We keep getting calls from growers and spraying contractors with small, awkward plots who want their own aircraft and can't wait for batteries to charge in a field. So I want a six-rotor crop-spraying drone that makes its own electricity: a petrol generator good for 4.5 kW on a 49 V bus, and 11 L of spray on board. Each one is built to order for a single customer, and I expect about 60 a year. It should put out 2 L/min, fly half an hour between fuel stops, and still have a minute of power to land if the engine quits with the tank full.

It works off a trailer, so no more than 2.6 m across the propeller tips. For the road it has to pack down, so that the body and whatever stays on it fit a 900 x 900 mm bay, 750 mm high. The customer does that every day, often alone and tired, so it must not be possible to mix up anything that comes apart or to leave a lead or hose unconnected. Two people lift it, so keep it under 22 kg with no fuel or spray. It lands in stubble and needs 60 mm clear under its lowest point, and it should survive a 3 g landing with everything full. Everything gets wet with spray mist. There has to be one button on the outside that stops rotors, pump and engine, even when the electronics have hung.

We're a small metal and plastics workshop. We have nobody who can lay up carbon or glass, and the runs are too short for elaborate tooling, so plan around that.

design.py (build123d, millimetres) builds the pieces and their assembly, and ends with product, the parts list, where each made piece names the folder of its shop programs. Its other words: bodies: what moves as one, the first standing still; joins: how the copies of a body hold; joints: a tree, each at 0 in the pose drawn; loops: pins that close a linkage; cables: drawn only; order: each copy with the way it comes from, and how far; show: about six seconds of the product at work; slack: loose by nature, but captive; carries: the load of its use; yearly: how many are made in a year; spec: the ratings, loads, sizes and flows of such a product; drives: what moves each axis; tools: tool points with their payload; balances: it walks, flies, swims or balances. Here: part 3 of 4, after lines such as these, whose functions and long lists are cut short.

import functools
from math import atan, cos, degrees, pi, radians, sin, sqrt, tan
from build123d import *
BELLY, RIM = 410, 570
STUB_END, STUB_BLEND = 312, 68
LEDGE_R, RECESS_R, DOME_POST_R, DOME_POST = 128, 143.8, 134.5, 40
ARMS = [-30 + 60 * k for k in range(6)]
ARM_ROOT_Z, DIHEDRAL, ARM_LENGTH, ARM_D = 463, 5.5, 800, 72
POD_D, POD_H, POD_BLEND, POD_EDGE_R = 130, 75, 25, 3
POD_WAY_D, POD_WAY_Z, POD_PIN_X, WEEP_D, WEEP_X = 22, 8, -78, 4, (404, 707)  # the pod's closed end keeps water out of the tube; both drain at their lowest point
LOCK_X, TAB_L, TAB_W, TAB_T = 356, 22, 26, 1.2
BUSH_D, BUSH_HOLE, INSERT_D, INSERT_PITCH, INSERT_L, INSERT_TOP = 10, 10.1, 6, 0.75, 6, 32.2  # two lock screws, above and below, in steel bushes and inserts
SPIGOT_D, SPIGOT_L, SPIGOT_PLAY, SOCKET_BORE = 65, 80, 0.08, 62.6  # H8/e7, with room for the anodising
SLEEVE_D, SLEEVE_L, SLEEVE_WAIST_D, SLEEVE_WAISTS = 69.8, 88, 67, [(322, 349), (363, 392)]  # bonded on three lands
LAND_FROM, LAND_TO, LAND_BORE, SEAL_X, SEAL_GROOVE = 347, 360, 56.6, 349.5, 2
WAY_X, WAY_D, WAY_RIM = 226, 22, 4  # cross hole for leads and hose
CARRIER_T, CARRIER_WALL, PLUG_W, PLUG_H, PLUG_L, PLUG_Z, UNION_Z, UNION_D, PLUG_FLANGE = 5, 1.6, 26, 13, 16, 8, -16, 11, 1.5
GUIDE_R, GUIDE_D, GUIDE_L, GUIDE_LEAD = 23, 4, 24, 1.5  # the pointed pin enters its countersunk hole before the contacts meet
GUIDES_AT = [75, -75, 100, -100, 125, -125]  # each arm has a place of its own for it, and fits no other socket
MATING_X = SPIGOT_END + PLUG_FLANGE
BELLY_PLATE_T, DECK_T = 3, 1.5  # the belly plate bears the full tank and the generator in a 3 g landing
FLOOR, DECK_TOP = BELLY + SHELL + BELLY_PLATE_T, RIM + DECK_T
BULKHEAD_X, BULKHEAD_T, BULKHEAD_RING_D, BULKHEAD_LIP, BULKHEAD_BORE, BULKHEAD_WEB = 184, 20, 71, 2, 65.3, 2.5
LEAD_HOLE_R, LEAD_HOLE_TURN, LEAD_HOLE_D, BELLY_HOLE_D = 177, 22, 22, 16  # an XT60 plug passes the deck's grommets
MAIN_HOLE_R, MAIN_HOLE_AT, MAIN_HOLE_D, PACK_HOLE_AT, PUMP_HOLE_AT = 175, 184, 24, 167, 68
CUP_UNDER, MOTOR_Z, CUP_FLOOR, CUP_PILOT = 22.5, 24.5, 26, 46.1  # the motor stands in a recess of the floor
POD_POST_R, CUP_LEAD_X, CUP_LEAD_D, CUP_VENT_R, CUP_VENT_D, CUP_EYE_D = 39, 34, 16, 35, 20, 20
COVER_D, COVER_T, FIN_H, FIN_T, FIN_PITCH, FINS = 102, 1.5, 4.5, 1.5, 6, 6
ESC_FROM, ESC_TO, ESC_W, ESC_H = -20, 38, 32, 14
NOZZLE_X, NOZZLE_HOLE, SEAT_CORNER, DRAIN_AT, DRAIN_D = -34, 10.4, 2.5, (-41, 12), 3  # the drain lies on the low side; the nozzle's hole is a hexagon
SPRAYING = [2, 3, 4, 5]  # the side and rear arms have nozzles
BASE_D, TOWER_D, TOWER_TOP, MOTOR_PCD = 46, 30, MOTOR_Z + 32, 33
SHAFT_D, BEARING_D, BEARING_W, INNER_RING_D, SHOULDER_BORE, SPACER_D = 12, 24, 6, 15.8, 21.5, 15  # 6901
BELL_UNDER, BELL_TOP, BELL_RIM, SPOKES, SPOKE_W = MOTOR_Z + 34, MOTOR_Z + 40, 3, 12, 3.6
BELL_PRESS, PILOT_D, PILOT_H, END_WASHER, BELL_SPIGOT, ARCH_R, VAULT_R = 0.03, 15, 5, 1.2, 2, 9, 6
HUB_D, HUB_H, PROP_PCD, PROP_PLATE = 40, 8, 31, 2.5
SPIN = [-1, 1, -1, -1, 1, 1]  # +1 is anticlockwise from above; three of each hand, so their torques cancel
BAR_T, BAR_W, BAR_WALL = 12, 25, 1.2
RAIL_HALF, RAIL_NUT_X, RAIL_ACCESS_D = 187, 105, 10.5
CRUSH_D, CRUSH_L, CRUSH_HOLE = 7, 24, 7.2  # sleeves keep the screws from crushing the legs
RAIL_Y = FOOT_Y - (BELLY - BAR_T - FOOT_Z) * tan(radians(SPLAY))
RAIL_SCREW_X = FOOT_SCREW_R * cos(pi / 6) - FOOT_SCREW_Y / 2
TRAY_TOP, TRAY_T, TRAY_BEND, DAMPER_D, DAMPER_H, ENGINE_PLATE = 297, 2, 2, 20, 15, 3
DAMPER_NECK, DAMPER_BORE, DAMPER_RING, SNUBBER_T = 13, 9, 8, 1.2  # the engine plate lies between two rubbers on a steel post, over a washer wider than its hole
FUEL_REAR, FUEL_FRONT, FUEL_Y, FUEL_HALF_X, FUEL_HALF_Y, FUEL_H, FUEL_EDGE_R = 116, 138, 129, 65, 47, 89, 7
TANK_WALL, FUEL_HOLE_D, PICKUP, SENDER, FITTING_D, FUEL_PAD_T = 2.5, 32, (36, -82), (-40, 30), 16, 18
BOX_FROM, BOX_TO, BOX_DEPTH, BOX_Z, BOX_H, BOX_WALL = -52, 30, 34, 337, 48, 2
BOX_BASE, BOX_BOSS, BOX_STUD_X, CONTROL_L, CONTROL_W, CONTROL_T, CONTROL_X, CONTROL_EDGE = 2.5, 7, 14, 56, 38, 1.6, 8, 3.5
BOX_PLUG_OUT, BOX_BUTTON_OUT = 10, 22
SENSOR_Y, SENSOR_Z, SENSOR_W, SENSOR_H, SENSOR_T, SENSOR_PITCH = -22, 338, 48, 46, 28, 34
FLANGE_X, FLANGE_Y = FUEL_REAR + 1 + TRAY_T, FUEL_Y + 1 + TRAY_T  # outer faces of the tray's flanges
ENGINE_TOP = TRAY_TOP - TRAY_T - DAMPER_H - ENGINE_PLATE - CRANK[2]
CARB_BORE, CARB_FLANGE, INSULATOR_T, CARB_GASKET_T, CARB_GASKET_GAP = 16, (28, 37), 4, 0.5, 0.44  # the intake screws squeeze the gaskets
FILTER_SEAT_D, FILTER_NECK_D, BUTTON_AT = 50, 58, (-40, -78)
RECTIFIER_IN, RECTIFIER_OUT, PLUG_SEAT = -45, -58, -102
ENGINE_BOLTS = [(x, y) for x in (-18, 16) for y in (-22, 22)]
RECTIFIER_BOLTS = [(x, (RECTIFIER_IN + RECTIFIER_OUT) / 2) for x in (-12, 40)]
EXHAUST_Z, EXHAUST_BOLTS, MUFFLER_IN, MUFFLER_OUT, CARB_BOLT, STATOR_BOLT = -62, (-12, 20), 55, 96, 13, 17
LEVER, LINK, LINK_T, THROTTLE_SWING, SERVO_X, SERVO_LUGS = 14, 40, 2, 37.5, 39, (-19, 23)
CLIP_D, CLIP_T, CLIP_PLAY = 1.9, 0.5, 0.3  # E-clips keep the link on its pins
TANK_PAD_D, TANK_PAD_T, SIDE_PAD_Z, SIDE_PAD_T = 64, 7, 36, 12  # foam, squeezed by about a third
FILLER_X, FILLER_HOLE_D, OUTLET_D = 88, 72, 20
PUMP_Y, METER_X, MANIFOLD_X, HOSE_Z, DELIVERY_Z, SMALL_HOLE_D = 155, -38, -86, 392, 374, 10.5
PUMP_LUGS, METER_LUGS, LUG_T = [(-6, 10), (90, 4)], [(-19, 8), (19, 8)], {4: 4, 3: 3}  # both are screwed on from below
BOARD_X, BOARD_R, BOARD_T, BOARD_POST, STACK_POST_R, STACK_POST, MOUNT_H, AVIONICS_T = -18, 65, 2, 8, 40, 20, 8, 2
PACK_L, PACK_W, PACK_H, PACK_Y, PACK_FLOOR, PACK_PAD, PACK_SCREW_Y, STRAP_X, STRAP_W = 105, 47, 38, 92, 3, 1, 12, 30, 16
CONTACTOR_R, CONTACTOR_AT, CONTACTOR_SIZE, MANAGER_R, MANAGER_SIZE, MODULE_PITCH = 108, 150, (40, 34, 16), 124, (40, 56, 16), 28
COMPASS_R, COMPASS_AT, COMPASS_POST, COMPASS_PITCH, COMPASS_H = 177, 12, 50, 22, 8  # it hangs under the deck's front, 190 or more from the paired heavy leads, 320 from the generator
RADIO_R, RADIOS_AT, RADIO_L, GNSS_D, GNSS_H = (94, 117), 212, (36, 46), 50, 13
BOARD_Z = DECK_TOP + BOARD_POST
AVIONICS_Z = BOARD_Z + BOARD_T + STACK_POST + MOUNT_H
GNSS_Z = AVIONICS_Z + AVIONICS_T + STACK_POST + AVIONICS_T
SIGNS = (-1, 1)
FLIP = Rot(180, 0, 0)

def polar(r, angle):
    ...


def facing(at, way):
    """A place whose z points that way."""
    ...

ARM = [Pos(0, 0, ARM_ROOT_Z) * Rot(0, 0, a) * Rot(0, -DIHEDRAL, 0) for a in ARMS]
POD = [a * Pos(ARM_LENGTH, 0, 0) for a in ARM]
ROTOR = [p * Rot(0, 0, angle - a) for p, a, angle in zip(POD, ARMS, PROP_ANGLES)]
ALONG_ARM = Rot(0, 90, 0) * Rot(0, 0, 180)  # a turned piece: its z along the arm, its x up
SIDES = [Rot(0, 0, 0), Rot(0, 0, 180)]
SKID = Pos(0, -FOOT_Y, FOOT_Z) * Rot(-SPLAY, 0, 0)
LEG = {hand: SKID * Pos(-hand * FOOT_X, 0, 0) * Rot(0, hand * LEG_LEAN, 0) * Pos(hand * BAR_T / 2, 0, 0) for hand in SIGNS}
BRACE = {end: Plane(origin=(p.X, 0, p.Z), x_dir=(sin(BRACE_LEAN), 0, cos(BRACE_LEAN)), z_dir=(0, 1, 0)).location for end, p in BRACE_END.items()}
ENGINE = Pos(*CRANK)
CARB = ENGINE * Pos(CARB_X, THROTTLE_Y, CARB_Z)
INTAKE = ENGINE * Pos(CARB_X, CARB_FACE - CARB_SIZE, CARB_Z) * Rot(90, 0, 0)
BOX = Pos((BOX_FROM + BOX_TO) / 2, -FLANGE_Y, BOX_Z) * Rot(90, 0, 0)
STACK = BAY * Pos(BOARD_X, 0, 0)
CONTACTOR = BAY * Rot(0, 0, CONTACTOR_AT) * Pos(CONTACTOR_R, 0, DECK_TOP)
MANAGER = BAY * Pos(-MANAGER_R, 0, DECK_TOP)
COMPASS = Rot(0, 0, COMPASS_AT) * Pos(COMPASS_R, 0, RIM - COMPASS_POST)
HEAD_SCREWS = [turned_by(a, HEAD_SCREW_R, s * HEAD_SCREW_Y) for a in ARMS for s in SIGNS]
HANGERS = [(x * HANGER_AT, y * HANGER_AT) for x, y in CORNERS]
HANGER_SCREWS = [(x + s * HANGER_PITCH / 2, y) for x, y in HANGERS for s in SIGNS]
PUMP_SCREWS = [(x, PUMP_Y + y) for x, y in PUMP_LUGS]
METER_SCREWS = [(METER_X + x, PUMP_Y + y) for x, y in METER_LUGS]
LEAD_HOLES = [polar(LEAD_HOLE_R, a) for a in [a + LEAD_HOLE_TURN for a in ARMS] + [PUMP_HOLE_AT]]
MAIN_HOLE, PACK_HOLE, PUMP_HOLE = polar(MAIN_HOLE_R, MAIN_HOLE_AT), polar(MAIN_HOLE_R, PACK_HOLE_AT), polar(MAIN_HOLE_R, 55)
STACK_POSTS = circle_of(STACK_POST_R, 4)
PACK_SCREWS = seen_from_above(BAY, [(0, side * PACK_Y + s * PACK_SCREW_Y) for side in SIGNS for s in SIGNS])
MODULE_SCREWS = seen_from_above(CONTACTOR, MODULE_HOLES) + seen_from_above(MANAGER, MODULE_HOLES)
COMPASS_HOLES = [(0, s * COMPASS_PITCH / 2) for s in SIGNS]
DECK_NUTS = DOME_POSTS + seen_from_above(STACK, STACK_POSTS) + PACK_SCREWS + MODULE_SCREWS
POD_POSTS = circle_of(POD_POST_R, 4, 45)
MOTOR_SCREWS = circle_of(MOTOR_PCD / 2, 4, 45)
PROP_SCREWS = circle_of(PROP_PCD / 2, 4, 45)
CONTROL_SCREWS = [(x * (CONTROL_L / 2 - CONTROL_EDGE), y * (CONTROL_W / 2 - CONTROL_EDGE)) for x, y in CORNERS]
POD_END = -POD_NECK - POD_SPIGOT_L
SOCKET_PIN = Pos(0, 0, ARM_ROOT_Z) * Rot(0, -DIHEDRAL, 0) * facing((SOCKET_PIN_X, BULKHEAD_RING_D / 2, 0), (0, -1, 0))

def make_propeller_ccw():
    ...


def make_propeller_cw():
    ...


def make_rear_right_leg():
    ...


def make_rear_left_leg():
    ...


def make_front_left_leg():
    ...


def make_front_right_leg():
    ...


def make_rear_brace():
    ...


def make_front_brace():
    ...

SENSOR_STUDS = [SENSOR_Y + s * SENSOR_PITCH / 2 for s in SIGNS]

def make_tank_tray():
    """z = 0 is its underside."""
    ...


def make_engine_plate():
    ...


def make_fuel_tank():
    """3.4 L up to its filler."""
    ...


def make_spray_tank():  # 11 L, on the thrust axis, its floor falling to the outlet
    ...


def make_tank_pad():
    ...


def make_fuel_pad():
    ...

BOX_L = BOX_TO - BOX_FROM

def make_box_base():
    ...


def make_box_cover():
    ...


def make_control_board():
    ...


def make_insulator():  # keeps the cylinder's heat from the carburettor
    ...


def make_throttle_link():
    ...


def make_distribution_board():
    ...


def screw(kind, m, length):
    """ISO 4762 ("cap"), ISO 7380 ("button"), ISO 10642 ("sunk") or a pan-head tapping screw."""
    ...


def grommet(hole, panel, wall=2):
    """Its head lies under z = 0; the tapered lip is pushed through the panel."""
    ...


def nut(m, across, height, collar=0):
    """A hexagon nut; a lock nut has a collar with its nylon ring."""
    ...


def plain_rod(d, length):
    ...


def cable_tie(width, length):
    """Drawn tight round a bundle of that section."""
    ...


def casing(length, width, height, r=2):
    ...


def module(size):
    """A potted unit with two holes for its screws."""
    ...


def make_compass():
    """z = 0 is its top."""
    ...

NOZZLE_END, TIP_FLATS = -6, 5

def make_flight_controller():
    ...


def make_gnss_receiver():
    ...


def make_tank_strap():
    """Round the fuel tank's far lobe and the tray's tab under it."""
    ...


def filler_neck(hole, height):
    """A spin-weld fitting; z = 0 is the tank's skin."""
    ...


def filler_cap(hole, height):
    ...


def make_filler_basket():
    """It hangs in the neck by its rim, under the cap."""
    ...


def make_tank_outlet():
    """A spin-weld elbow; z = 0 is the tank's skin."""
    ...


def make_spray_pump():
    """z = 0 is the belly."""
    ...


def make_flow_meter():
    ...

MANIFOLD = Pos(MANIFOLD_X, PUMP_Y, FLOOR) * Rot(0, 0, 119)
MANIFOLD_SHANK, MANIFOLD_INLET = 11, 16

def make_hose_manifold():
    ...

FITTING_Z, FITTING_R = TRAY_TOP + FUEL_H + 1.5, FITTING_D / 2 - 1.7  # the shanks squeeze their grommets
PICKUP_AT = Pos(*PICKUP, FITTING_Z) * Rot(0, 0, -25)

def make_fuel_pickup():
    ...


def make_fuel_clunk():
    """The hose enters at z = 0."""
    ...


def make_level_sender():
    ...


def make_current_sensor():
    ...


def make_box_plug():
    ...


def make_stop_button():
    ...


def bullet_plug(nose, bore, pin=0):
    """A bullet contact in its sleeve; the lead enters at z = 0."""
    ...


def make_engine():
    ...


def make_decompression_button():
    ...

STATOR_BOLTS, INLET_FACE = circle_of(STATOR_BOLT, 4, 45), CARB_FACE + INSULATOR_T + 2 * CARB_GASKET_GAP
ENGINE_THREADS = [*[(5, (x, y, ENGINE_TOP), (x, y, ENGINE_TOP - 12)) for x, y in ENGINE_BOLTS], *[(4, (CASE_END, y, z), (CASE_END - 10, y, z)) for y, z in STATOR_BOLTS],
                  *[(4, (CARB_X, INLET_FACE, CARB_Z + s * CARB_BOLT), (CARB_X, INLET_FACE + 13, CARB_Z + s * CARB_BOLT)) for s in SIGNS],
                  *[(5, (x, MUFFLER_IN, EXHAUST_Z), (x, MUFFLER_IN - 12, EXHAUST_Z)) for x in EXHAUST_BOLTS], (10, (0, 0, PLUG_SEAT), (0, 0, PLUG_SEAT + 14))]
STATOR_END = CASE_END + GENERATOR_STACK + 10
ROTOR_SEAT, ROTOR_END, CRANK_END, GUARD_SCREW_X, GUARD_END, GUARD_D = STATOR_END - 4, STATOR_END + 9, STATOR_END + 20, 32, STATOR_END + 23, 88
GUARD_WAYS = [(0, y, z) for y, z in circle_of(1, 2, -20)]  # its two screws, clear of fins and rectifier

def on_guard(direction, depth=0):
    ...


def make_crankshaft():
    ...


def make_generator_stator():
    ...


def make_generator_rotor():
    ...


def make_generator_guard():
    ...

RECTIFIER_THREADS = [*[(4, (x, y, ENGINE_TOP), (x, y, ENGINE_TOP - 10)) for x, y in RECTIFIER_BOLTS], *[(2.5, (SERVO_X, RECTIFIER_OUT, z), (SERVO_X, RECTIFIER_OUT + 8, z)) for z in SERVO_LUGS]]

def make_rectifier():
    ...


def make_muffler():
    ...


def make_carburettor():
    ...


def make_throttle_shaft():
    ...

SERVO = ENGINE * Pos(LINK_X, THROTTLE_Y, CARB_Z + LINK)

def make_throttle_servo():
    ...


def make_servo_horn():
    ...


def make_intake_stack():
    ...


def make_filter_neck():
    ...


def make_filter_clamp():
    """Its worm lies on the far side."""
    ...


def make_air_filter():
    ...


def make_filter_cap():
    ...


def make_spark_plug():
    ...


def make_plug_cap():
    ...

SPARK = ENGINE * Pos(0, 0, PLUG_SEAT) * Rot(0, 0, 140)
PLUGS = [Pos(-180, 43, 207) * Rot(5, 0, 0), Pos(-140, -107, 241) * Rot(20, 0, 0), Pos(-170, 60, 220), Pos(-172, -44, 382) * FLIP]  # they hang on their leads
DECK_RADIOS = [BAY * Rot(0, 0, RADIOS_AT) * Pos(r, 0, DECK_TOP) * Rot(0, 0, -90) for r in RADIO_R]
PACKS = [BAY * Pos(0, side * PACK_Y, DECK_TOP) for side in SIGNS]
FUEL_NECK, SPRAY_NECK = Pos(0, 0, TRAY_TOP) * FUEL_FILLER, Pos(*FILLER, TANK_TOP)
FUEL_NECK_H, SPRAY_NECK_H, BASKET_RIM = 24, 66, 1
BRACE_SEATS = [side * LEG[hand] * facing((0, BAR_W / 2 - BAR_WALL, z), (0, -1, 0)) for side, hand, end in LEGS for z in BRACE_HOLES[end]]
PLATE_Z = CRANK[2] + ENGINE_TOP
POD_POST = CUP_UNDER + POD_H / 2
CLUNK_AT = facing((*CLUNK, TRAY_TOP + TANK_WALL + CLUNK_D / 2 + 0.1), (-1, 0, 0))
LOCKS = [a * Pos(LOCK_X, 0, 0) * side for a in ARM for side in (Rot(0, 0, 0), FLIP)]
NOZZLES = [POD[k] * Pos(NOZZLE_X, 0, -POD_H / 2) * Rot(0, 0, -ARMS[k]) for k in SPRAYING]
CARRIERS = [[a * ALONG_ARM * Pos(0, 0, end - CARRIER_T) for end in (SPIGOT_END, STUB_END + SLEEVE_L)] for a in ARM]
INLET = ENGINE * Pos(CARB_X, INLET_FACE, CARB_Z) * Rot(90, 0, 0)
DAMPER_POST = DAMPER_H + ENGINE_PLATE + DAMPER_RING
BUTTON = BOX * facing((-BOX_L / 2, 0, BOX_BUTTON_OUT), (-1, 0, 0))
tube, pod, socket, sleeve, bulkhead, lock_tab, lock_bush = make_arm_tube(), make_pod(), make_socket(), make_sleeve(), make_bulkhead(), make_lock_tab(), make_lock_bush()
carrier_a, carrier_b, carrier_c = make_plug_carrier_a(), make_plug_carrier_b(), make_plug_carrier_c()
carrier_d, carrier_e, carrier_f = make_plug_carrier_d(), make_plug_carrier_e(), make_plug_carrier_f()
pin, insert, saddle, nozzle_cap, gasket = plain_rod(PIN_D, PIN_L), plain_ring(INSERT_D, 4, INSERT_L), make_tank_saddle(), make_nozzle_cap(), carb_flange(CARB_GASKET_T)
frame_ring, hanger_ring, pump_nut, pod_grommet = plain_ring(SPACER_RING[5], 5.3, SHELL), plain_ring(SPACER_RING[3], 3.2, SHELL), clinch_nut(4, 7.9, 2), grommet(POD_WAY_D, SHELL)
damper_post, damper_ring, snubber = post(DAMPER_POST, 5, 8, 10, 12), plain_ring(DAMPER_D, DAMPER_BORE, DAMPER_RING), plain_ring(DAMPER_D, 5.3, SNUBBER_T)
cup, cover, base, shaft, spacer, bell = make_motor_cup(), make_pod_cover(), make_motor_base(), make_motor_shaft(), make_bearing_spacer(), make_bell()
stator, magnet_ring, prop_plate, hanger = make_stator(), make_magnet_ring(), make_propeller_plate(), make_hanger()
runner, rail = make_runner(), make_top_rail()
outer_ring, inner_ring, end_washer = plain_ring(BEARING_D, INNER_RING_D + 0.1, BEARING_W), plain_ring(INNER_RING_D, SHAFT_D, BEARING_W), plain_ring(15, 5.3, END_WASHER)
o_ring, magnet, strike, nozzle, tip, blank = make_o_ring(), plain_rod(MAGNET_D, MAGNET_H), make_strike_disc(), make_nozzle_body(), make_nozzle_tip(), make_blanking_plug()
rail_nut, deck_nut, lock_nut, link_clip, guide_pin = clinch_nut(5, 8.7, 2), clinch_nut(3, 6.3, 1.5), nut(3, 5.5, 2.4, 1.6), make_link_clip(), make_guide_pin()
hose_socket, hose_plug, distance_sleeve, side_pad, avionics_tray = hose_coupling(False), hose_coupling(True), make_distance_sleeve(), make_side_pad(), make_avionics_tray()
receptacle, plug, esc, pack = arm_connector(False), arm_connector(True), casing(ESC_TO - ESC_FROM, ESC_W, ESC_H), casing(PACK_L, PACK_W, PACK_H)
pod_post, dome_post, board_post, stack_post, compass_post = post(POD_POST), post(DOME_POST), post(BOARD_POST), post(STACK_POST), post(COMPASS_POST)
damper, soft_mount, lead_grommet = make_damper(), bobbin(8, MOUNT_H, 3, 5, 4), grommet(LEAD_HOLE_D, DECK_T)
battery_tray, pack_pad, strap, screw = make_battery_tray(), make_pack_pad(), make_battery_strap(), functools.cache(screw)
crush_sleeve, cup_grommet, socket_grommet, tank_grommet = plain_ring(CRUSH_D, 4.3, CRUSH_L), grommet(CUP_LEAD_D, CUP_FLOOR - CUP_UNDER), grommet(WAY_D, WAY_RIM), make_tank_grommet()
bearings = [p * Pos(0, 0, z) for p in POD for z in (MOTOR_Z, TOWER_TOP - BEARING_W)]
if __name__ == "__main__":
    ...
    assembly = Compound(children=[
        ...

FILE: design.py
        *[Pos(x, y, RIM) * FLIP * deck_nut for x, y in DECK_NUTS],  # Deck nut
        *[Pos(x, y, DECK_TOP) * screw("button", 4, 10) for x, y in HEAD_SCREWS],  # Deck screw
        *[Pos(x, y, RIM) * lead_grommet for x, y in LEAD_HOLES],  # Lead grommet
        Pos(*MAIN_HOLE, RIM) * grommet(MAIN_HOLE_D, DECK_T),  # Deck grommet-1
        Pos(*MAIN_HOLE, BELLY) * grommet(MAIN_HOLE_D, FLOOR - BELLY),  # Bus grommet-1
        *[Pos(x, y, BELLY) * grommet(BELLY_HOLE_D, FLOOR - BELLY) for x, y in (PACK_HOLE, PUMP_HOLE)],  # Belly grommet
        Pos(*MAIN_HOLE, FLOOR + 1.5) * cable_tie(17.5, 17.5),  # Bus tie-1
        Pos(*PACK_HOLE, FLOOR + 1.5) * cable_tie(6.5, 12),  # Pack tie-1
        *[a * ALONG_ARM * socket for a in ARM],  # Socket
        *[Rot(0, 0, a) * SOCKET_PIN * pin for a in ARMS],  # Socket pin
        *[p * Pos(0, 0, INSERT_TOP - INSERT_L) * insert for p in LOCKS],  # Lock insert
        *[a * facing((WAY_X, s * SPIGOT_D / 2, 0), (0, -s, 0)) * socket_grommet for a in ARM for s in SIGNS],  # Socket grommet
        *[a * ALONG_ARM * Pos(0, 0, SEAL_X) * o_ring for a in ARM],  # O-ring
        *[p * carrier_a for p in CARRIERS[0]],  # Plug carrier A
        *[p * carrier_b for p in CARRIERS[1]],  # Plug carrier B
        *[p * carrier_c for p in CARRIERS[2]],  # Plug carrier C
        *[p * carrier_d for p in CARRIERS[3]],  # Plug carrier D
        *[p * carrier_e for p in CARRIERS[4]],  # Plug carrier E
        *[p * carrier_f for p in CARRIERS[5]],  # Plug carrier F

        *[a * ALONG_ARM * Pos(PLUG_Z, 0, MATING_X) * receptacle for a in ARM],  # Arm receptacle
        *[a * ALONG_ARM * Pos(PLUG_Z, 0, MATING_X) * plug for a in ARM],  # Arm plug
        *[ARM[k] * ALONG_ARM * Pos(UNION_Z, 0, MATING_X) * hose_socket for k in SPRAYING],  # Hose socket
        *[ARM[k] * ALONG_ARM * Pos(UNION_Z, 0, MATING_X) * hose_plug for k in SPRAYING],  # Hose plug
        *[a * ALONG_ARM * Pos(*polar(GUIDE_R, angle), STUB_END + SLEEVE_L - GUIDE_L) * guide_pin for a, angle in zip(ARM, GUIDES_AT)],  # Guide pin
        *[a * tube for a in ARM],  # Arm tube
        *[p * pod for p in POD],  # Pod
        *[p * Pos(POD_PIN_X, 0, -ARM_D / 2) * pin for p in POD],  # Pod pin
        *[p * facing((POD_END, 0, POD_WAY_Z), (1, 0, 0)) * pod_grommet for p in POD],  # Pod grommet
        *[a * ALONG_ARM * sleeve for a in ARM],  # Sleeve
        *[a * Pos(LOCK_X, 0, 0) * lock_tab for a in ARM],  # Lock tab
        *[p * Pos(0, 0, SPIGOT_D / 2) * lock_bush for p in LOCKS],  # Lock bush
        *[p * Pos(0, 0, ARM_D / 2 - 0.1) * screw("sunk", 4, 10) for p in LOCKS],  # Lock screw
        *[p * cup for p in POD],  # Motor cup
        *[p * Pos(CUP_LEAD_X, 0, CUP_UNDER) * cup_grommet for p in POD],  # Cup grommet
        *[p * Pos(x, y, CUP_UNDER) * FLIP * pod_post for p in POD for x, y in POD_POSTS],  # Pod post
        *[p * Pos(0, 0, -POD_H / 2) * FLIP * cover for p in POD],  # Pod cover
        *[p * Pos(x, y, -POD_H / 2 - COVER_T) * FLIP * screw("button", 3, 6) for p in POD for x, y in POD_POSTS],  # Cover screw
        *[p * Pos((ESC_FROM + ESC_TO) / 2, 0, -POD_H / 2) * esc for p in POD],  # Speed controller
        *[p * nozzle for p in NOZZLES],  # Nozzle body
        *[p * Pos(0, 0, NOZZLE_END) * tip for p in NOZZLES],  # Nozzle tip
        *[p * Pos(0, 0, -COVER_T) * nozzle_cap for p in NOZZLES],  # Nozzle cap
        *[POD[k] * Pos(NOZZLE_X, 0, -POD_H / 2) * blank for k in range(6) if k not in SPRAYING],  # Blanking plug
        *[p * base for p in POD],  # Motor base
        *[p * Pos(x, y, CUP_UNDER) * FLIP * screw("cap", 4, 10) for p in POD for x, y in MOTOR_SCREWS],  # Motor screw
        *[p * stator for p in POD],  # Motor stator
        *[p * outer_ring for p in bearings],  # Bearing outer ring
        *[p * inner_ring for p in bearings],  # Bearing inner ring
        *[p * shaft for p in ROTOR],  # Motor shaft
        *[p * Pos(0, 0, MOTOR_Z + BEARING_W) * distance_sleeve for p in ROTOR],  # Distance sleeve
        *[p * Pos(0, 0, TOWER_TOP) * spacer for p in ROTOR],  # Bearing spacer
        *[p * bell for p in ROTOR],  # Bell
        *[p * magnet_ring for p in ROTOR],  # Magnet ring
        *[p * Pos(0, 0, MOTOR_Z - END_WASHER) * end_washer for p in ROTOR],  # End washer
        *[p * Pos(0, 0, MOTOR_Z - END_WASHER) * FLIP * screw("button", 5, 10) for p in ROTOR],  # End screw
        *[p * Pos(0, 0, BELL_TOP) * make_propeller_cw() for p, s in zip(ROTOR, SPIN) if s < 0],  # Propeller CW
        *[p * Pos(0, 0, BELL_TOP) * make_propeller_ccw() for p, s in zip(ROTOR, SPIN) if s > 0],  # Propeller CCW
        *[p * Pos(0, 0, BELL_TOP + HUB_H) * prop_plate for p in ROTOR],  # Propeller plate
        *[p * Pos(x, y, BELL_TOP + HUB_H + PROP_PLATE) * screw("cap", 3, 16) for p in ROTOR for x, y in PROP_SCREWS],  # Propeller screw
        *[side * SKID * Pos(0, 0, BAR_T / 2) * Rot(0, 90, 0) * runner for side in SIDES],  # Runner
        LEG[1] * make_rear_right_leg(),  # Rear right leg-1
        LEG[-1] * make_front_right_leg(),  # Front right leg-1
        SIDES[1] * LEG[1] * make_front_left_leg(),  # Front left leg-1
        SIDES[1] * LEG[-1] * make_rear_left_leg(),  # Rear left leg-1
        *[side * Pos(0, -RAIL_Y, BELLY - BAR_T / 2) * Rot(0, 90, 0) * rail for side in SIDES],  # Top rail
        *[side * Pos(s * RAIL_SCREW_X, -RAIL_Y, BELLY - BAR_WALL) * FLIP * screw("button", 5, 14) for side in SIDES for s in SIGNS],  # Corner screw
        *[side * Pos(s * RAIL_NUT_X, -RAIL_Y, BELLY - BAR_WALL) * FLIP * screw("button", 5, 10) for side in SIDES for s in SIGNS],  # Rail screw
        BRACE["rear"] * make_rear_brace(),  # Rear brace-1
        SIDES[1] * BRACE["front"] * make_front_brace(),  # Front brace-1
        *[p * crush_sleeve for p in BRACE_SEATS],  # Crush sleeve
        *[p * Pos(0, 0, CRUSH_L) * screw("button", 4, 35) for p in BRACE_SEATS],  # Brace screw
        *[Pos(x, y, TRAY_TOP) * Rot(90, 0, 0) * hanger for x, y in HANGERS],  # Hanger
        *[Pos(x, y, FLOOR) * screw("button", 3, 12) for x, y in HANGER_SCREWS],  # Hanger screw
        Pos(0, 0, TRAY_TOP - TRAY_T) * make_tank_tray(),  # Tank tray-1
        Pos(0, 0, TRAY_TOP) * make_fuel_tank(),  # Fuel tank-1
        Pos(25, -RAIL_Y, BELLY - BAR_T - FUEL_PAD_T) * make_fuel_pad(),  # Fuel pad-1
        Pos(0, RAIL_Y, TRAY_TOP) * make_tank_strap(),  # Tank strap-1
        FUEL_NECK * filler_neck(FUEL_HOLE_D, FUEL_NECK_H),  # Fuel neck-1
        FUEL_NECK * filler_cap(FUEL_HOLE_D, FUEL_NECK_H),  # Fuel cap-1
        *[Pos(x, y, TRAY_TOP + FUEL_H) * tank_grommet for x, y in (PICKUP, SENDER)],  # Tank grommet
        PICKUP_AT * make_fuel_pickup(),  # Fuel pickup-1
        CLUNK_AT * make_fuel_clunk(),  # Fuel clunk-1
        Pos(*SENDER, FITTING_Z) * make_level_sender(),  # Level sender-1
        BOX * make_box_base(),  # Box base-1
        BOX * make_box_cover(),  # Box cover-1
        *[BOX * Pos(CONTROL_X + s * BOX_STUD_X, 0, -TRAY_T) * plain_rod(3, 10) for s in SIGNS],  # Box stud
        *[BOX * Pos(CONTROL_X + s * BOX_STUD_X, 0, BOX_BASE) * lock_nut for s in SIGNS],  # Box nut
        BOX * Pos(CONTROL_X, 0, BOX_BASE + BOX_BOSS) * make_control_board(),  # Control board-1
        *[BOX * Pos(CONTROL_X + x, y, BOX_BASE + BOX_BOSS + CONTROL_T) * screw("tapping", 2.2, 6.5) for x, y in CONTROL_SCREWS],  # Board screw
        BOX * Pos(-BOX_L / 2, 0, BOX_PLUG_OUT) * make_box_plug(),  # Box plug-1
        BUTTON * make_stop_button(),  # Stop button-1
        BUTTON * Pos(0, 0, -BOX_WALL) * FLIP * nut(8, 13, 4),  # Button nut-1
        Pos(-FLANGE_X, SENSOR_Y, SENSOR_Z) * make_current_sensor(),  # Current sensor-1
        *[facing((TRAY_T - FLANGE_X, y, SENSOR_Z), (-1, 0, 0)) * plain_rod(3, 35) for y in SENSOR_STUDS],  # Sensor stud
        *[facing((-FLANGE_X - SENSOR_T, y, SENSOR_Z), (-1, 0, 0)) * lock_nut for y in SENSOR_STUDS],  # Sensor nut
        PLUGS[0] * bullet_plug(9.4, 7),  # Battery plug-1
        PLUGS[1] * bullet_plug(11.6, 9.6, 7),  # Bus plug-1
        PLUGS[2] * bullet_plug(11.6, 4),  # Charging plug-1
        PLUGS[3] * casing(5.2, 10.2, 16, 1.5),  # Accessory plug-1
        *[Pos(x, y, TRAY_TOP - TRAY_T) * FLIP * damper_post for x, y in HANGERS],  # Damper post
        *[Pos(x, y, PLATE_Z + ENGINE_PLATE) * damper for x, y in HANGERS],  # Damper
        *[Pos(x, y, PLATE_Z - DAMPER_RING) * damper_ring for x, y in HANGERS],  # Damper ring
        *[Pos(x, y, PLATE_Z - DAMPER_RING - SNUBBER_T) * snubber for x, y in HANGERS],  # Damper washer
        Pos(0, 0, PLATE_Z) * make_engine_plate(),  # Engine plate-1
        *[Pos(x, y, PLATE_Z - DAMPER_RING - SNUBBER_T) * FLIP * screw("cap", 5, 10) for x, y in HANGERS],  # Damper screw
        ENGINE * make_engine(),  # Engine-1
        ENGINE * make_crankshaft(),  # Crankshaft-1
        ENGINE * facing((BUTTON_AT[0], -35, BUTTON_AT[1]), (0, -1, 0)) * make_decompression_button(),  # Decompression button-1
        *[ENGINE * Pos(x, y, ENGINE_TOP + ENGINE_PLATE) * screw("cap", 5, 12) for x, y in ENGINE_BOLTS],  # Engine screw
        ENGINE * make_generator_stator(),  # Generator stator-1
        *[ENGINE * facing((STATOR_END, y, z), (1, 0, 0)) * screw("cap", 4, 45) for y, z in STATOR_BOLTS],  # Stator screw
        ENGINE * make_generator_rotor(),  # Generator rotor-1
        ENGINE * facing((ROTOR_END, 0, 0), (1, 0, 0)) * nut(8, 13, 6.8, 2.4),  # Crank nut-1
        ENGINE * make_generator_guard(),  # Generator guard-1
        *[ENGINE * facing(on_guard(direction), direction) * screw("button", 3, 8) for direction in GUARD_WAYS],  # Guard screw
        ENGINE * make_rectifier(),  # Rectifier-1
        *[ENGINE * Pos(x, y, ENGINE_TOP + ENGINE_PLATE) * screw("cap", 4, 10) for x, y in RECTIFIER_BOLTS],  # Rectifier screw
        ENGINE * make_muffler(),  # Muffler-1
        *[ENGINE * facing((x, MUFFLER_OUT, EXHAUST_Z), (0, 1, 0)) * screw("cap", 5, 50) for x in EXHAUST_BOLTS],  # Muffler screw
        SPARK * make_spark_plug(),  # Spark plug-1
        SPARK * make_plug_cap(),  # Plug cap-1
        INLET * Pos(0, 0, CARB_GASKET_GAP) * make_insulator(),  # Insulator-1
        *[INLET * Pos(0, 0, z + (CARB_GASKET_GAP - CARB_GASKET_T) / 2) * gasket for z in (0, CARB_GASKET_GAP + INSULATOR_T)],  # Carburettor gasket
        CARB * make_carburettor(),  # Carburettor-1
        CARB * make_throttle_shaft(),  # Throttle shaft-1
        INTAKE * make_intake_stack(),  # Intake stack-1
        *[INTAKE * Pos(0, s * CARB_BOLT, 4) * screw("cap", 4, 55) for s in SIGNS],  # Intake screw
        INTAKE * make_filter_neck(),  # Filter neck-1
        INTAKE * Rot(0, 0, -30) * make_filter_clamp(),  # Filter clamp-1
        INTAKE * make_air_filter(),  # Air filter-1
        INTAKE * make_filter_cap(),  # Filter cap-1
        SERVO * make_throttle_servo(),  # Throttle servo-1
        SERVO * make_servo_horn(),  # Servo horn-1
        *[ENGINE * facing((SERVO_X, RECTIFIER_OUT - 2, z), (0, -1, 0)) * screw("cap", 2.5, 8) for z in SERVO_LUGS],  # Servo screw
        SERVO * Pos(0, -LEVER, -LINK / 2) * Rot(0, 90, 0) * make_throttle_link(),  # Throttle link-1
        *[SERVO * Pos(x, -LEVER, z) * Rot(0, 90, 0) * link_clip for x, z in ((-CLIP_PLAY - CLIP_T, 0), (LINK_T + CLIP_PLAY, -LINK))],  # Link clip
        Pos() * make_spray_tank(),  # Spray tank-1
        STACK * Pos(0, 0, RIM - TANK_PAD_T) * make_tank_pad(),  # Tank pad-1
        *[a * Pos(BULKHEAD_X - BULKHEAD_T / 2, 0, SIDE_PAD_Z) * Rot(0, -90, 0) * side_pad for a in ARM],  # Side pad
        SPRAY_NECK * filler_neck(FILLER_HOLE_D, SPRAY_NECK_H),  # Spray neck-1
        SPRAY_NECK * Pos(0, 0, SPRAY_NECK_H) * make_filler_basket(),  # Filler basket-1
        SPRAY_NECK * Pos(0, 0, BASKET_RIM) * filler_cap(FILLER_HOLE_D, SPRAY_NECK_H),  # Spray cap-1
        Pos(0, 0, FLOOR) * make_tank_outlet(),  # Tank outlet-1
        Pos(0, PUMP_Y, BELLY) * make_spray_pump(),  # Spray pump-1
        *[Pos(x, y, BELLY - LUG_T[4]) * FLIP * screw("button", 4, 12) for x, y in PUMP_SCREWS],  # Pump screw
        Pos(METER_X, PUMP_Y, BELLY) * make_flow_meter(),  # Flow meter-1
        *[Pos(x, y, BELLY - LUG_T[3]) * FLIP * screw("button", 3, 10) for x, y in METER_SCREWS],  # Meter screw
        MANIFOLD * make_hose_manifold(),  # Hose manifold-1
        Pos(MANIFOLD_X, PUMP_Y, BELLY) * FLIP * nut(10, 16, 5),  # Manifold nut-1
        *[STACK * Pos(x, y, DECK_TOP) * board_post for x, y in STACK_POSTS],  # Board post
        STACK * Pos(0, 0, BOARD_Z) * make_distribution_board(),  # Distribution board-1
        *[STACK * Pos(x, y, z) * stack_post for z in (BOARD_Z + BOARD_T, AVIONICS_Z + AVIONICS_T) for x, y in STACK_POSTS],  # Stack post
        *[STACK * Pos(x, y, AVIONICS_Z - MOUNT_H) * soft_mount for x, y in STACK_POSTS],  # Soft mount
        *[STACK * Pos(0, 0, z) * avionics_tray for z in (AVIONICS_Z, GNSS_Z - AVIONICS_T)],  # Avionics tray
        *[STACK * Pos(x, y, GNSS_Z) * screw("button", 3, 6) for x, y in STACK_POSTS],  # Tray screw
        STACK * Pos(0, 0, AVIONICS_Z + AVIONICS_T) * make_flight_controller(),  # Flight controller-1
        STACK * Pos(0, 0, GNSS_Z) * make_gnss_receiver(),  # Satellite receiver-1
        DECK_RADIOS[0] * casing(RADIO_L[0], 20, 10),  # Radio receiver-1
        DECK_RADIOS[1] * casing(RADIO_L[1], 22, 12),  # Telemetry modem-1
        *[COMPASS * Pos(x, y, 0) * compass_post for x, y in COMPASS_HOLES],  # Compass post
        *[COMPASS * Pos(x, y, COMPASS_POST + DECK_T) * screw("button", 3, 6) for x, y in COMPASS_HOLES],  # Compass screw
        COMPASS * make_compass(),  # Compass-1
        CONTACTOR * module(CONTACTOR_SIZE),  # Contactor-1
        MANAGER * module(MANAGER_SIZE),  # Pack manager-1
        *[Pos(x, y, DECK_TOP + MANAGER_SIZE[2]) * screw("cap", 3, 20) for x, y in MODULE_SCREWS],  # Module screw
        *[p * battery_tray for p in PACKS],  # Battery tray
        *[Pos(x, y, DECK_TOP + PACK_FLOOR - 0.2) * screw("sunk", 3, 8) for x, y in PACK_SCREWS],  # Battery tray screw
        *[p * Pos(0, 0, PACK_FLOOR) * pack_pad for p in PACKS],  # Pack pad
        *[p * Pos(0, 0, PACK_FLOOR + PACK_PAD) * pack for p in PACKS],  # Buffer pack
        *[p * Pos(s * STRAP_X, 0, 0) * strap for p in PACKS for s in SIGNS],  # Battery strap
    ])


def xyz(place, *point):
    return [round(v, 2) for v in (place * Pos(*point)).position]


def way(place, *direction):
    return [round(v, 4) for v in (place * Pos(*direction)).position - place.position]


def named(name, count, group=0):
    """The copies of a piece in one group of so many, such as the four screws of the third motor."""
    return [f"{name}-{group * count + k + 1}" for k in range(count)]


def made(folder, material, finish):
    return {"folder": folder, "material": material, "finish": finish}


def unit(name, finish, material, grams, threads=(), **more):
    return {"bought": name, "finish": finish, "material": material, "grams": grams, **({"threads": list(threads)} if threads else {}), **more}


def thread(d, start, end, male=False, pitch=None):
    return {"male": male, "d": d, "pitch": pitch or {2.5: 0.45, 3: 0.5, 4: 0.7, 5: 0.8, 8: 1.25, 10: 1}[d], "from": list(start), "to": list(end)}


def stud_and_thread(m, stud, height, depth):
    return [thread(m, (0, 0, 0), (0, 0, -stud), True), thread(m, (0, 0, height), (0, 0, height - depth))]


def bought_post(length):
    return unit(f"hexagonal spacer M3 x {length:g}, male-female", "aluminium", "aluminium 6061-T6", round(0.065 * length + 0.2, 1), stud_and_thread(3, 5, length, 6.5))


def neck_thread(hole, height, male):
    return [thread(hole + 4, (0, 0, height), (0, 0, height - 13), male, 3)]


ALUMINIUM, BLUE, BLACK = "aluminium 6061-T6", "#2b50dc paint", "#17181b paint"
BLACK_ANODISED, GOLD = "#17181b anodised aluminium", "#c9a227 anodised aluminium"
ENGINE_UNIT, CARB_UNIT, SERVO_UNIT = "two-stroke petrol engine 79 cc, 5.2 kW at 10000 rpm, with fan, self-powered ignition and isolated 5 V run input", "diaphragm carburettor 16 mm with primer and choke", "wing servo 4.8 to 6 V, 0.7 N m"
FILTER_UNIT, GENERATOR_UNIT = "foam air filter 68 x 73 with rubber neck and end cap", "frameless starter-generator motor 78 x 26, 18 slots, three-phase, 49 V 4.7 kW"
MOTOR_UNIT = "frameless outrunner motor 83 x 14, 36 slots, 42 magnets, 100 rpm/V, 48 V, 50 A peak"
# Screws in metal threads go in with medium thread locker. The lock screws, which come out for transport, have a nylon patch and a sealing ring
SCREWS = {"Dome": "ISO10642 M3x8", "Belly": "ISO7380 M5x12", "Deck": "ISO7380 M4x10", "Lock": "ISO10642 M4x10", "Cover": "ISO7380 M3x6", "Motor": "ISO4762 M4x10", "End": "ISO7380 M5x10",
          "Propeller": "ISO4762 M3x16", "Rail": "ISO7380 M5x10", "Corner": "ISO7380 M5x14", "Brace": "ISO7380 M4x35", "Hanger": "ISO7380 M3x12", "Board": "TAPPING 2.2x6.5",
          "Damper": "ISO4762 M5x10", "Engine": "ISO4762 M5x12", "Stator": "ISO4762 M4x45", "Guard": "ISO7380 M3x8", "Rectifier": "ISO4762 M4x10", "Muffler": "ISO4762 M5x50", "Intake": "ISO4762 M4x55",
          "Servo": "ISO4762 M2.5x8", "Pump": "ISO7380 M4x12", "Meter": "ISO7380 M3x10", "Tray": "ISO7380 M3x6", "Battery tray": "ISO10642 M3x8",
          "Compass": "ISO7380 M3x6", "Module": "ISO4762 M3x20"}
CODES = "ABCDEF"

PIECES = {
    "Body": made("body", "PA6", "#f1f1ee paint"),
    "Dome": made("dome", "ABS", BLUE),
    "Dome gasket": made("dome_gasket", "foam", "#2b50dc foam"),
    "Hatch": made("hatch", "PA12", BLUE),
    "Hatch seal": made("hatch_seal", "foam", "black foam"),
    "Pod": made("pod", "PA6", BLUE),
    "Lock bush": made("lock_bush", "stainless steel 303", "stainless steel"),
    "Tank saddle": made("tank_saddle", "PA12", "dark grey plastic"),
    "Belly plate": made("belly_plate", ALUMINIUM, BLACK_ANODISED),
    "Deck": made("deck", ALUMINIUM, BLACK_ANODISED),
    "Bulkhead": made("bulkhead", ALUMINIUM, "aluminium"),
    "Socket": made("socket", ALUMINIUM, "aluminium"),
    "Sleeve": made("sleeve", ALUMINIUM, "aluminium"),
    **{f"Plug carrier {code}": made(f"plug_carrier_{code.lower()}", "PA12", "dark grey plastic") for code in CODES},
    "Lock tab": made("lock_tab", "PA12", "#dde2e6 plastic"),
    "Motor cup": made("motor_cup", ALUMINIUM, BLUE),
    "Pod cover": made("pod_cover", ALUMINIUM, BLUE),
    "Motor base": made("motor_base", ALUMINIUM, GOLD),
    "Motor shaft": made("motor_shaft", "stainless steel 303", "stainless steel"),
    "Bearing spacer": made("bearing_spacer", ALUMINIUM, "aluminium"),
    "Distance sleeve": made("distance_sleeve", ALUMINIUM, "aluminium"),
    "Bell": made("bell", ALUMINIUM, GOLD),
    "Propeller plate": made("propeller_plate", ALUMINIUM, BLACK_ANODISED),
    "Runner": made("runner", ALUMINIUM, BLACK),
    **{f"{end} {side} leg": made(f"{end.lower()}_{side}_leg", ALUMINIUM, BLACK) for end in ("Front", "Rear") for side in ("left", "right")},
    "Top rail": made("top_rail", ALUMINIUM, BLACK),
    "Front brace": made("front_brace", ALUMINIUM, BLACK),
    "Rear brace": made("rear_brace", ALUMINIUM, BLACK),
    "Hanger": made("hanger", ALUMINIUM, BLACK_ANODISED),
    "Tank tray": made("tank_tray", "aluminium 5052-H32", BLACK_ANODISED),
    "Engine plate": made("engine_plate", ALUMINIUM, BLACK_ANODISED),
    "Fuel tank": made("fuel_tank", "HDPE", "#c9cbd0 plastic"),
    "Fuel pad": made("fuel_pad", "foam", "black foam"),
    "Spray tank": made("spray_tank", "HDPE", "white plastic"),
    "Tank pad": made("tank_pad", "foam", "black foam"),
    "Side pad": made("side_pad", "foam", "black foam"),
    "Box base": made("box_base", "PA12", "#d8d6d6 plastic"),
    "Box cover": made("box_cover", "PA12", "#d8d6d6 plastic"),
    "Control board": made("control_board", "FR4", "green"),
    "Distribution board": made("distribution_board", "FR4", "green"),
    "Insulator": made("insulator", "phenolic laminate", "#2a2622 plastic"),
    "Pack pad": made("pack_pad", "silicone", "black rubber"),
    "Throttle link": made("throttle_link", "acetal (POM)", "light grey plastic"),
    "Avionics tray": made("avionics_tray", "phenolic laminate", "dark grey plastic"),
    "Battery tray": made("battery_tray", "PA12", "dark grey plastic"),
    **{f"{name} screw": {"bought": size if name in ("Dome", "Board") else f"{size} A2", "finish": "stainless steel" if name in ("Lock", "Servo", "Intake") else "blackened steel"} for name, size in SCREWS.items()},
    "Rail nut": {"bought": "CLINCH M5"},
    "Deck nut": {"bought": "CLINCH M3"},
    "Pump nut": {"bought": "CLINCH M4"},
    "Meter nut": {"bought": "CLINCH M3"},
    "Box stud": {"bought": "STUD M3x10"},
    "Sensor stud": {"bought": "STUD M3x35"},
    "Box nut": {"bought": "ISO10511 M3"},
    "Sensor nut": {"bought": "ISO10511 M3", "finish": "blackened steel"},
    "Crank nut": {"bought": "ISO7040 M8"},
    "Button nut": {"bought": "ISO4035 M8x0.75"},
    "Manifold nut": {"bought": "ISO4035 M10x1 A2"},
    "Link clip": {"bought": "DIN6799 1.9"},
    "Socket pin": {"bought": "ISO2338 3x6"},
    "Pod pin": {"bought": "ISO2338 3x6"},
    "Guide pin": unit("pointed locating pin 4 x 24", "stainless steel", "stainless steel 303", 2.2),
    "Arm tube": unit("roll-wrapped carbon fibre tube 72 x 70, cut to 420 and drilled", BLUE, "carbon fibre", 145),
    "Lock insert": unit("solid thread insert M4 in M6 x 0.75, 6 long", "stainless steel", "stainless steel 303", 0.7,
                        [thread(4, (0, 0, INSERT_L), (0, 0, 0)), thread(INSERT_D, (0, 0, INSERT_L), (0, 0, 0), True, INSERT_PITCH)]),
    "Belly spacer": unit("spacer ring 5.3 x 10 x 2", "aluminium", ALUMINIUM, 0.3),
    "Hanger spacer": unit("spacer ring 3.2 x 8 x 2", "aluminium", ALUMINIUM, 0.2),
    "Hatch magnet": {"bought": "MAGNET 10x3"},
    "Strike disc": unit("countersunk steel strike disc 10 x 2", "zinc steel", "mild steel S235", 0.9),
    "Bus tie": unit("cable tie 4.8 x 120", "black plastic", "PA6", 1),
    "Pack tie": unit("cable tie 4.8 x 100", "black plastic", "PA6", 0.8),
    "O-ring": {"bought": "ORING 62x1.5"},
    "Bearing outer ring": {"bought": "BEARING 6901"},
    "Bearing inner ring": {"bought": "BEARING 6901"},
    "End washer": unit("large washer ISO 7093, 5.3 x 15 x 1.2", "stainless steel", "stainless steel 304", 1.5),
    "Pod post": bought_post(POD_POST),
    "Dome post": bought_post(DOME_POST),
    "Board post": bought_post(BOARD_POST),
    "Stack post": bought_post(STACK_POST),
    "Compass post": bought_post(COMPASS_POST),
    "Damper post": unit(f"hexagonal spacer M5 x {DAMPER_POST}, male-female", "stainless steel", "stainless steel 303", 11, stud_and_thread(5, 10, DAMPER_POST, 12)),
    "Damper": unit("rubber mounting bush 20 x 15, neck 13, bore 9", "black rubber", "rubber NBR", 4.2),
    "Damper ring": unit("rubber mounting ring 20 x 8, bore 9", "black rubber", "rubber NBR", 2.4),
    "Damper washer": unit("large washer 5.3 x 20 x 1.2", "blackened steel", "stainless steel 304", 2.7),

    "Soft mount": unit("rubber mount 8 x 8, M3 male-female", "black rubber", "rubber", 1.5, stud_and_thread(3, 5, MOUNT_H, 4)),
    "Lead grommet": unit("grommet 22 x 1.5", "black rubber", "rubber EPDM", 1.2),
    "Pod grommet": unit("grommet 22 x 2", "black rubber", "silicone", 1.2),  # closed round its leads with silicone
    "Filler grommet": unit("sealing grommet 80 x 2", "black rubber", "rubber EPDM", 4.5),
    "Deck grommet": unit("grommet 24 x 1.5", "black rubber", "rubber EPDM", 1.5),
    "Bus grommet": unit("grommet 24 x 5", "black rubber", "rubber NBR", 2),
    "Belly grommet": unit("grommet 16 x 5", "black rubber", "rubber NBR", 1),
    "Cup grommet": unit("grommet 16 x 3.5", "black rubber", "silicone", 1),
    "Socket grommet": unit("grommet 22 x 4", "black rubber", "rubber EPDM", 1.5),
    "Tank grommet": unit("grommet 16 x 2.5, petrol-proof", "black rubber", "rubber NBR", 1),
    "Crush sleeve": unit("round spacer 4.3 x 7 x 24", BLACK_ANODISED, ALUMINIUM, 1.6),
    "Blanking plug": unit("blanking grommet 10 x 1.5", "black rubber", "rubber EPDM", 0.6),
    "Motor stator": unit(MOTOR_UNIT, "copper", "copper", 185),
    "Magnet ring": unit(MOTOR_UNIT, BLACK, "mild steel S235", 115),
    "Propeller CW": unit("carbon propeller 29 x 9.5 inch, clockwise", "#363a3f plastic", "carbon fibre", 92),
    "Propeller CCW": unit("carbon propeller 29 x 9.5 inch, anticlockwise", "#363a3f plastic", "carbon fibre", 92),
    "Speed controller": unit("potted brushless speed controller 60 V 80 A", "black plastic", "epoxy", 60),
    "Arm receptacle": unit("keyed blind-mate receptacle 2 + 2 poles, 60 A, floating contacts", "yellow plastic", "PA6", 7),
    "Arm plug": unit("keyed blind-mate plug 2 + 2 poles, 60 A", "yellow plastic", "PA6", 7),
    "Hose socket": unit("self-closing blind-mate hose socket 6 mm with seal", "black plastic", "PBT-GF30", 3),
    "Hose plug": unit("blind-mate hose plug 6 mm, floating stem", "black plastic", "PBT-GF30", 2),
    "Nozzle body": unit("nozzle holder M10 x 1 with anti-drip valve", "black plastic", "PP", 6, [thread(10, (0, 0, -COVER_T), (0, 0, NOZZLE_END), True)]),
    "Nozzle tip": unit("flat-fan nozzle tip 110-015 with flats", "green plastic", "acetal (POM)", 0.2),
    "Nozzle cap": unit("nozzle cap M10 x 1", "black plastic", "PP", 0.7, [thread(10, (0, 0, 0), (0, 0, NOZZLE_END + COVER_T - 1))]),
    "Spray neck": unit("spin-weld filler neck 76", "white plastic", "HDPE", 66, neck_thread(FILLER_HOLE_D, SPRAY_NECK_H, True)),
    "Spray cap": unit("screw cap 76 with seal and one-way vent valve", "black plastic", "PP", 26, neck_thread(FILLER_HOLE_D, SPRAY_NECK_H, False)),
    "Fuel neck": unit("spin-weld filler neck 36", "#c9cbd0 plastic", "HDPE", 12, neck_thread(FUEL_HOLE_D, FUEL_NECK_H, True)),
    "Fuel cap": unit("fuel cap 36 with seal and one-way vent valve", "black plastic", "acetal (POM)", 13, neck_thread(FUEL_HOLE_D, FUEL_NECK_H, False)),
    "Filler basket": unit("basket strainer 66 x 90, 100 mesh", "white plastic", "PP", 13),
    "Tank outlet": unit("spin-weld elbow 20 with hose barb", "white plastic", "HDPE", 5),
    "Fuel pickup": unit("push-in fuel fitting with feed and return", "black plastic", "acetal (POM)", 5),
    "Fuel clunk": unit("weighted fuel clunk with 85 micron filter", "brass", "brass C360", 11),
    "Level sender": unit("push-in capacitive fuel level sensor 5 V", "black plastic", "acetal (POM)", 14),
    "Spray pump": unit("diaphragm pump 12 V 30 W, 3 L/min, 4 bar", "black plastic", "PP", 260),
    "Flow meter": unit("turbine flow sensor 5 V, 0.3 to 6 L/min", "black plastic", "acetal (POM)", 22),
    "Hose manifold": unit("bulkhead hose manifold M10 x 1, 8 to 4 x 6 mm", "black plastic", "PP", 11, [thread(10, (0, 0, -2), (0, 0, -MANIFOLD_SHANK), True)]),
    "Flight controller": unit("flight controller 5 V 2.5 W with gyros, accelerometers and barometer", "dark grey plastic", "ABS", 70),
    "Satellite receiver": unit("GNSS receiver 5 V 0.5 W", "black plastic", "ABS", 32),
    "Compass": unit("three-axis compass 5 V 0.1 W, with brass inserts", "black plastic", "ABS", 6, [thread(3, (x, y, 0), (x, y, -6.5)) for x, y in COMPASS_HOLES]),
    "Contactor": unit("solid-state contactor 60 V 300 A with soft start, 5 V control input", "black plastic", "epoxy", 45),
    "Pack manager": unit("battery management unit 12S: 200 A ideal diode and fuse, 4 A charger, balancer, two thermistor inputs", "black plastic", "epoxy", 60),
    "Radio receiver": unit("radio control receiver 2.4 GHz, 5 V 0.3 W", "black plastic", "ABS", 12),
    "Telemetry modem": unit("telemetry modem 900 MHz, 5 V 1 W", "black plastic", "ABS", 20),
    "Buffer pack": unit("lithium polymer battery 6S 22.2 V 2200 mAh 75C with protection, thermistor, balance lead and 7 mm bullet plugs", "#30343a plastic", "PVC", 345),
    "Battery strap": unit("hook-and-loop strap 16 x 200", "red fabric", "fabric", 3),
    "Tank strap": unit("hook-and-loop strap 16 x 500, petrol-proof", "black fabric", "fabric", 7),
    "Current sensor": unit("generator current sensor 60 V 150 A with 125 A fuse and bus stud", "black plastic", "ABS", 60),
    "Box plug": unit("keyed panel connector, 16 poles", "black plastic", "PA6", 4),
    "Stop button": unit("sealed latching push button switch 8 mm, normally closed", "stainless steel", "stainless steel 304", 4, [thread(8, (0, 0, 0), (0, 0, -9), True, 0.75)]),
    "Battery plug": unit("anti-spark bullet socket 7 mm, 150 A, red", "#d8342a plastic", "PA6", 9),
    "Bus plug": unit("shrouded bullet plug 7 mm, 150 A, red", "#d8342a plastic", "PA6", 8),
    "Charging plug": unit("bullet socket 4 mm, black", "black plastic", "PA6", 6),
    "Accessory plug": unit("XT30 socket", "#e6b422 plastic", "PA6", 2),
    "Engine": unit(ENGINE_UNIT, "#1b1c20 paint", "aluminium A380", 1400, [thread(*t) for t in ENGINE_THREADS]),
    "Crankshaft": unit(ENGINE_UNIT, "aluminium", "alloy steel 42CrMo4", 590, [thread(8, (ROTOR_END - 1, 0, 0), (CRANK_END, 0, 0), True)]),
    "Decompression button": unit(ENGINE_UNIT, "#a8c820 plastic", "PA6-GF30", 3),
    "Generator stator": unit(GENERATOR_UNIT, "copper", "copper", 640, [thread(3, on_guard(direction, 2), on_guard(direction, 9)) for direction in GUARD_WAYS]),
    "Generator rotor": unit(GENERATOR_UNIT, "steel", "mild steel S235", 350),
    "Generator guard": unit("generator guard 88", "#1b1c20 paint", ALUMINIUM, 61),
    "Rectifier": unit("active rectifier and starter 49 V 100 A", "#1b1c20 paint", ALUMINIUM, 255, [thread(*t) for t in RECTIFIER_THREADS]),
    "Muffler": unit("box muffler for a 79 cc two-stroke", "blackened steel", "steel DC01", 230),
    "Spark plug": unit("spark plug CMR7H, M10 x 1", "steel", "mild steel S235", 22, [thread(10, (0, 0, 0), (0, 0, 12), True)]),
    "Plug cap": unit("spark plug cap", "#8c2a26 rubber", "silicone", 10),
    "Carburettor": unit(CARB_UNIT, "aluminium", "aluminium A380", 105),
    "Carburettor gasket": unit("carburettor flange gasket 16, 0.5 thick, with pulse hole", "dark grey plastic", "aramid fibre", 0.6),
    "Throttle shaft": unit(CARB_UNIT, "steel", "stainless steel 304", 8),
    "Intake stack": unit("air filter adapter 50", "#1b1c20 paint", ALUMINIUM, 35),
    "Air filter": unit(FILTER_UNIT, "#e8502a foam", "foam", 16),
    "Filter neck": unit(FILTER_UNIT, "black rubber", "rubber NBR", 9),
    "Filter clamp": unit("worm-drive hose clamp 50 to 60, band 7", "blackened steel", "stainless steel 304", 10),
    "Filter cap": unit(FILTER_UNIT, "#202024 plastic", "PP", 10),
    "Throttle servo": unit(SERVO_UNIT, "black plastic", "PA6-GF30", 24),
    "Servo horn": unit(SERVO_UNIT, "aluminium", ALUMINIUM, 2),
}

PROPELLERS = [f"Propeller {'CCW' if s > 0 else 'CW'}-{SPIN[:k + 1].count(s)}" for k, s in enumerate(SPIN)]
SKID_LEGS = [[f"{end} {side} leg-1" for end in ("Front", "Rear")] for side in ("right", "left")]
ROTORS = [f"rotor {k + 1}" for k in range(6)]
BODIES = {"frame": ["Body-1"], "crank": ["Crankshaft-1", "Generator rotor-1", "Crank nut-1"], "horn": ["Servo horn-1", "Link clip-1"], "link": ["Throttle link-1"],
          "butterfly": ["Throttle shaft-1", "Link clip-2"]}
DANGLING = ["battery plug", "bus plug", "charging plug", "accessory plug"]
BODIES.update({name: [f"{name.capitalize()}-1"] for name in [*DANGLING, "fuel clunk"]})
BELLY_PLATE_NUTS = named("Rail nut", 4) + named("Pump nut", 2) + named("Meter nut", 2)
JOINS = [
    # These four sit on double-sided foam tape and peel off
    ["Flight controller-1", "Avionics tray-1", "glue"], ["Satellite receiver-1", "Avionics tray-2", "glue"], ["Radio receiver-1", "Deck-1", "glue"], ["Telemetry modem-1", "Deck-1", "glue"],
    *[[copy, "Belly plate-1", "glue"] for copy in named("Tank saddle", 4)],
    ["Dome gasket-1", "Body-1", "glue"], ["Hatch seal-1", "Dome-1", "glue"], ["Tank pad-1", "Deck-1", "glue"], ["Fuel pad-1", "Top rail-1", "glue"],  # self-adhesive closed-cell foam
    ["Spray neck-1", "Spray tank-1", "weld"], ["Tank outlet-1", "Spray tank-1", "weld"], ["Fuel neck-1", "Fuel tank-1", "weld"],  # spin welds
    ["Fuel pickup-1", "Tank grommet-1", "press"], ["Level sender-1", "Tank grommet-2", "press"], *[[bush, "Fuel tank-1", "press"] for bush in named("Tank grommet", 2)],
    ["Box cover-1", "Box base-1", "snap"], ["Box plug-1", "Box cover-1", "glue"],  # silicone round the base, studs and button and in the blade slots; it is cut to open the box
    ["Plug cap-1", "Spark plug-1", "press"], ["Filter neck-1", "Intake stack-1", "press"], ["Filter clamp-1", "Filter neck-1", "clamp"],
    ["Link clip-1", "Servo horn-1", "snap"], ["Link clip-2", "Throttle shaft-1", "snap"],
    *[[copy, "Belly plate-1", "press"] for copy in BELLY_PLATE_NUTS], *[[copy, "Deck-1", "press"] for copy in named("Deck nut", len(DECK_NUTS))],  # self-clinching
    *[[copy, "Tank tray-1", "press"] for copy in named("Box stud", 2) + named("Sensor stud", 2)],  # self-clinching
    *[[strap, f"Buffer pack-{k + 1}", "tie"] for k in (0, 1) for strap in named("Battery strap", 2, k)],  # hook and loop, opened by hand
    ["Tank strap-1", "Fuel tank-1", "tie"],
    *[[name, f"{bar}-{k + 1}", "weld"] for k in (0, 1) for name in SKID_LEGS[k] for bar in ("Runner", "Top rail")],  # TIG
]
for k, rotor in enumerate(ROTORS):
    n, (inner_carrier, outer_carrier) = k + 1, named(f"Plug carrier {CODES[k]}", 2)
    BODIES[rotor] = [f"{name}-{n}" for name in ("Bell", "Magnet ring", "Motor shaft", "Bearing spacer", "Distance sleeve", "End washer", "End screw", "Propeller plate")]
    BODIES[rotor] += [PROPELLERS[k], *named("Propeller screw", 4, k), *named("Bearing inner ring", 2, k)]
    # Epoxy, on nylon that is abraded and primed; the cup cures with the pod cover screwed on, and the speed controller lies on thermal adhesive
    JOINS += [[f"{a}-{n}", f"{b}-{n}", "glue"] for a, b in (("Socket", "Bulkhead"), ("Side pad", "Bulkhead"), ("Sleeve", "Arm tube"), ("Lock tab", "Arm tube"), ("Pod", "Arm tube"), ("Motor cup", "Pod"),
                                                          ("Socket pin", "Bulkhead"), ("Pod pin", "Pod"), ("Speed controller", "Pod cover"), ("Motor stator", "Motor base"), ("Magnet ring", "Bell"))]
    JOINS += [[f"Socket-{n}", "Body-1", "glue"], [f"Hatch magnet-{n}", "Hatch-1", "glue"], [f"Hatch magnet-{n}", f"Strike disc-{n}", "magnet"], [f"Motor shaft-{n}", f"Bell-{n}", "press"],
              [inner_carrier, f"Socket-{n}", "glue"], [outer_carrier, f"Sleeve-{n}", "glue"], [f"Arm receptacle-{n}", inner_carrier, "glue"], [f"Arm plug-{n}", outer_carrier, "glue"],
              [f"Guide pin-{n}", outer_carrier, "glue"], *[[bush, f"Sleeve-{n}", "glue"] for bush in named("Lock bush", 2, k)],
              *[[r, f"Motor base-{n}", "press"] for r in named("Bearing outer ring", 2, k)]]  # into the warmed base, with retaining compound; the inner rings slide on (h6) and are clamped
    if k in SPRAYING:
        JOINS += [[f"Hose {half}-{SPRAYING.index(k) + 1}", carrier, "glue"] for half, carrier in (("socket", inner_carrier), ("plug", outer_carrier))]


# Order of assembly

UP, DOWN = [0, 0, 1], [0, 0, -1]


def put(copies, direction=None, travel=40, **more):
    return {"put": [copies] if isinstance(copies, str) else copies, **({"from": direction, "travel": travel} if direction else {}), **more}


def group(name, *steps):
    return {"group": name, "steps": list(steps)}


def both_locks(name, k):
    return [put(copy, way(ARM[k], 0, 0, s), 20) for copy, s in zip(named(name, 2, k), (1, -1))]


def socket_steps(k):
    n, out, hose = k + 1, way(ARM[k], 1, 0, 0), [f"Hose socket-{SPRAYING.index(k) + 1}"] if k in SPRAYING else []
    grommets = [put(copy, way(ARM[k], 0, s, 0), 12) for copy, s in zip(named("Socket grommet", 2, k), SIGNS)]
    return [put(f"Socket-{n}", out, 170), put(f"Socket pin-{n}", path=[way(ARM[k], 0, 12, 0), way(ARM[k], -40, 0, 0), [0, 0, 150]]), *grommets, put(f"Side pad-{n}", way(ARM[k], -1, 0, 0)), put(f"Plug carrier {CODES[k]}-1", out),
            put([f"Arm receptacle-{n}", *hose], out), put(f"O-ring-{n}", out, 70), *both_locks("Lock insert", k)]


def arm_steps(k):
    n, out, back, up, down = k + 1, way(ARM[k], 1, 0, 0), way(ARM[k], -1, 0, 0), way(ARM[k], 0, 0, 1), way(ARM[k], 0, 0, -1)
    lower, upper = zip(named("Bearing outer ring", 2, k), named("Bearing inner ring", 2, k))
    spray = SPRAYING.index(k) + 1 if k in SPRAYING else 0
    return [
        group(f"bell {n}", put(f"Bell-{n}"), put(f"Motor shaft-{n}", up, 60), put(f"Magnet ring-{n}", down), put(f"Bearing spacer-{n}", down, 50)),
        group(f"motor {n}", put(f"Motor base-{n}"), put(list(lower), down), put(f"Distance sleeve-{n}", up), put(list(upper), up), put(f"Motor stator-{n}", up), put(f"@bell {n}", up, 60),
              put(f"End washer-{n}", down), put(f"End screw-{n}", down), put(f"Motor cup-{n}", down), put(named("Motor screw", 4, k), down), put(f"Cup grommet-{n}", down), put(named("Pod post", 4, k), down)),
        group(f"cover {n}", put(f"Pod cover-{n}"), put(f"Speed controller-{n}", up),
              *([put(f"Nozzle body-{spray}", up), put(f"Nozzle tip-{spray}", down), put(f"Nozzle cap-{spray}", down)] if spray else [put(f"Blanking plug-{n}", down)])),
        group(f"sleeve {n}", put(f"Sleeve-{n}"), put(f"Plug carrier {CODES[k]}-2", out), put([f"Arm plug-{n}", f"Guide pin-{n}", *([f"Hose plug-{spray}"] if spray else [])], back, 120)),
        group(f"pod {n}", put(f"Pod-{n}"), put(f"Pod grommet-{n}", back)),
        group(f"arm {n}", put(f"Arm tube-{n}"), put(f"@sleeve {n}", back, 120), *both_locks("Lock bush", k), put(f"Lock tab-{n}", up), put(f"@pod {n}", out, 50), put(f"Pod pin-{n}", down),
              put(f"@motor {n}", up, 100), put(f"@cover {n}", down), put(named("Cover screw", 4, k), down)),
        put(f"@arm {n}", out, 120), *both_locks("Lock screw", k),
    ]


def propeller_steps(k):
    up = way(ARM[k], 0, 0, 1)
    return [put(PROPELLERS[k], up), put(f"Propeller plate-{k + 1}", up), put(named("Propeller screw", 4, k), up)]
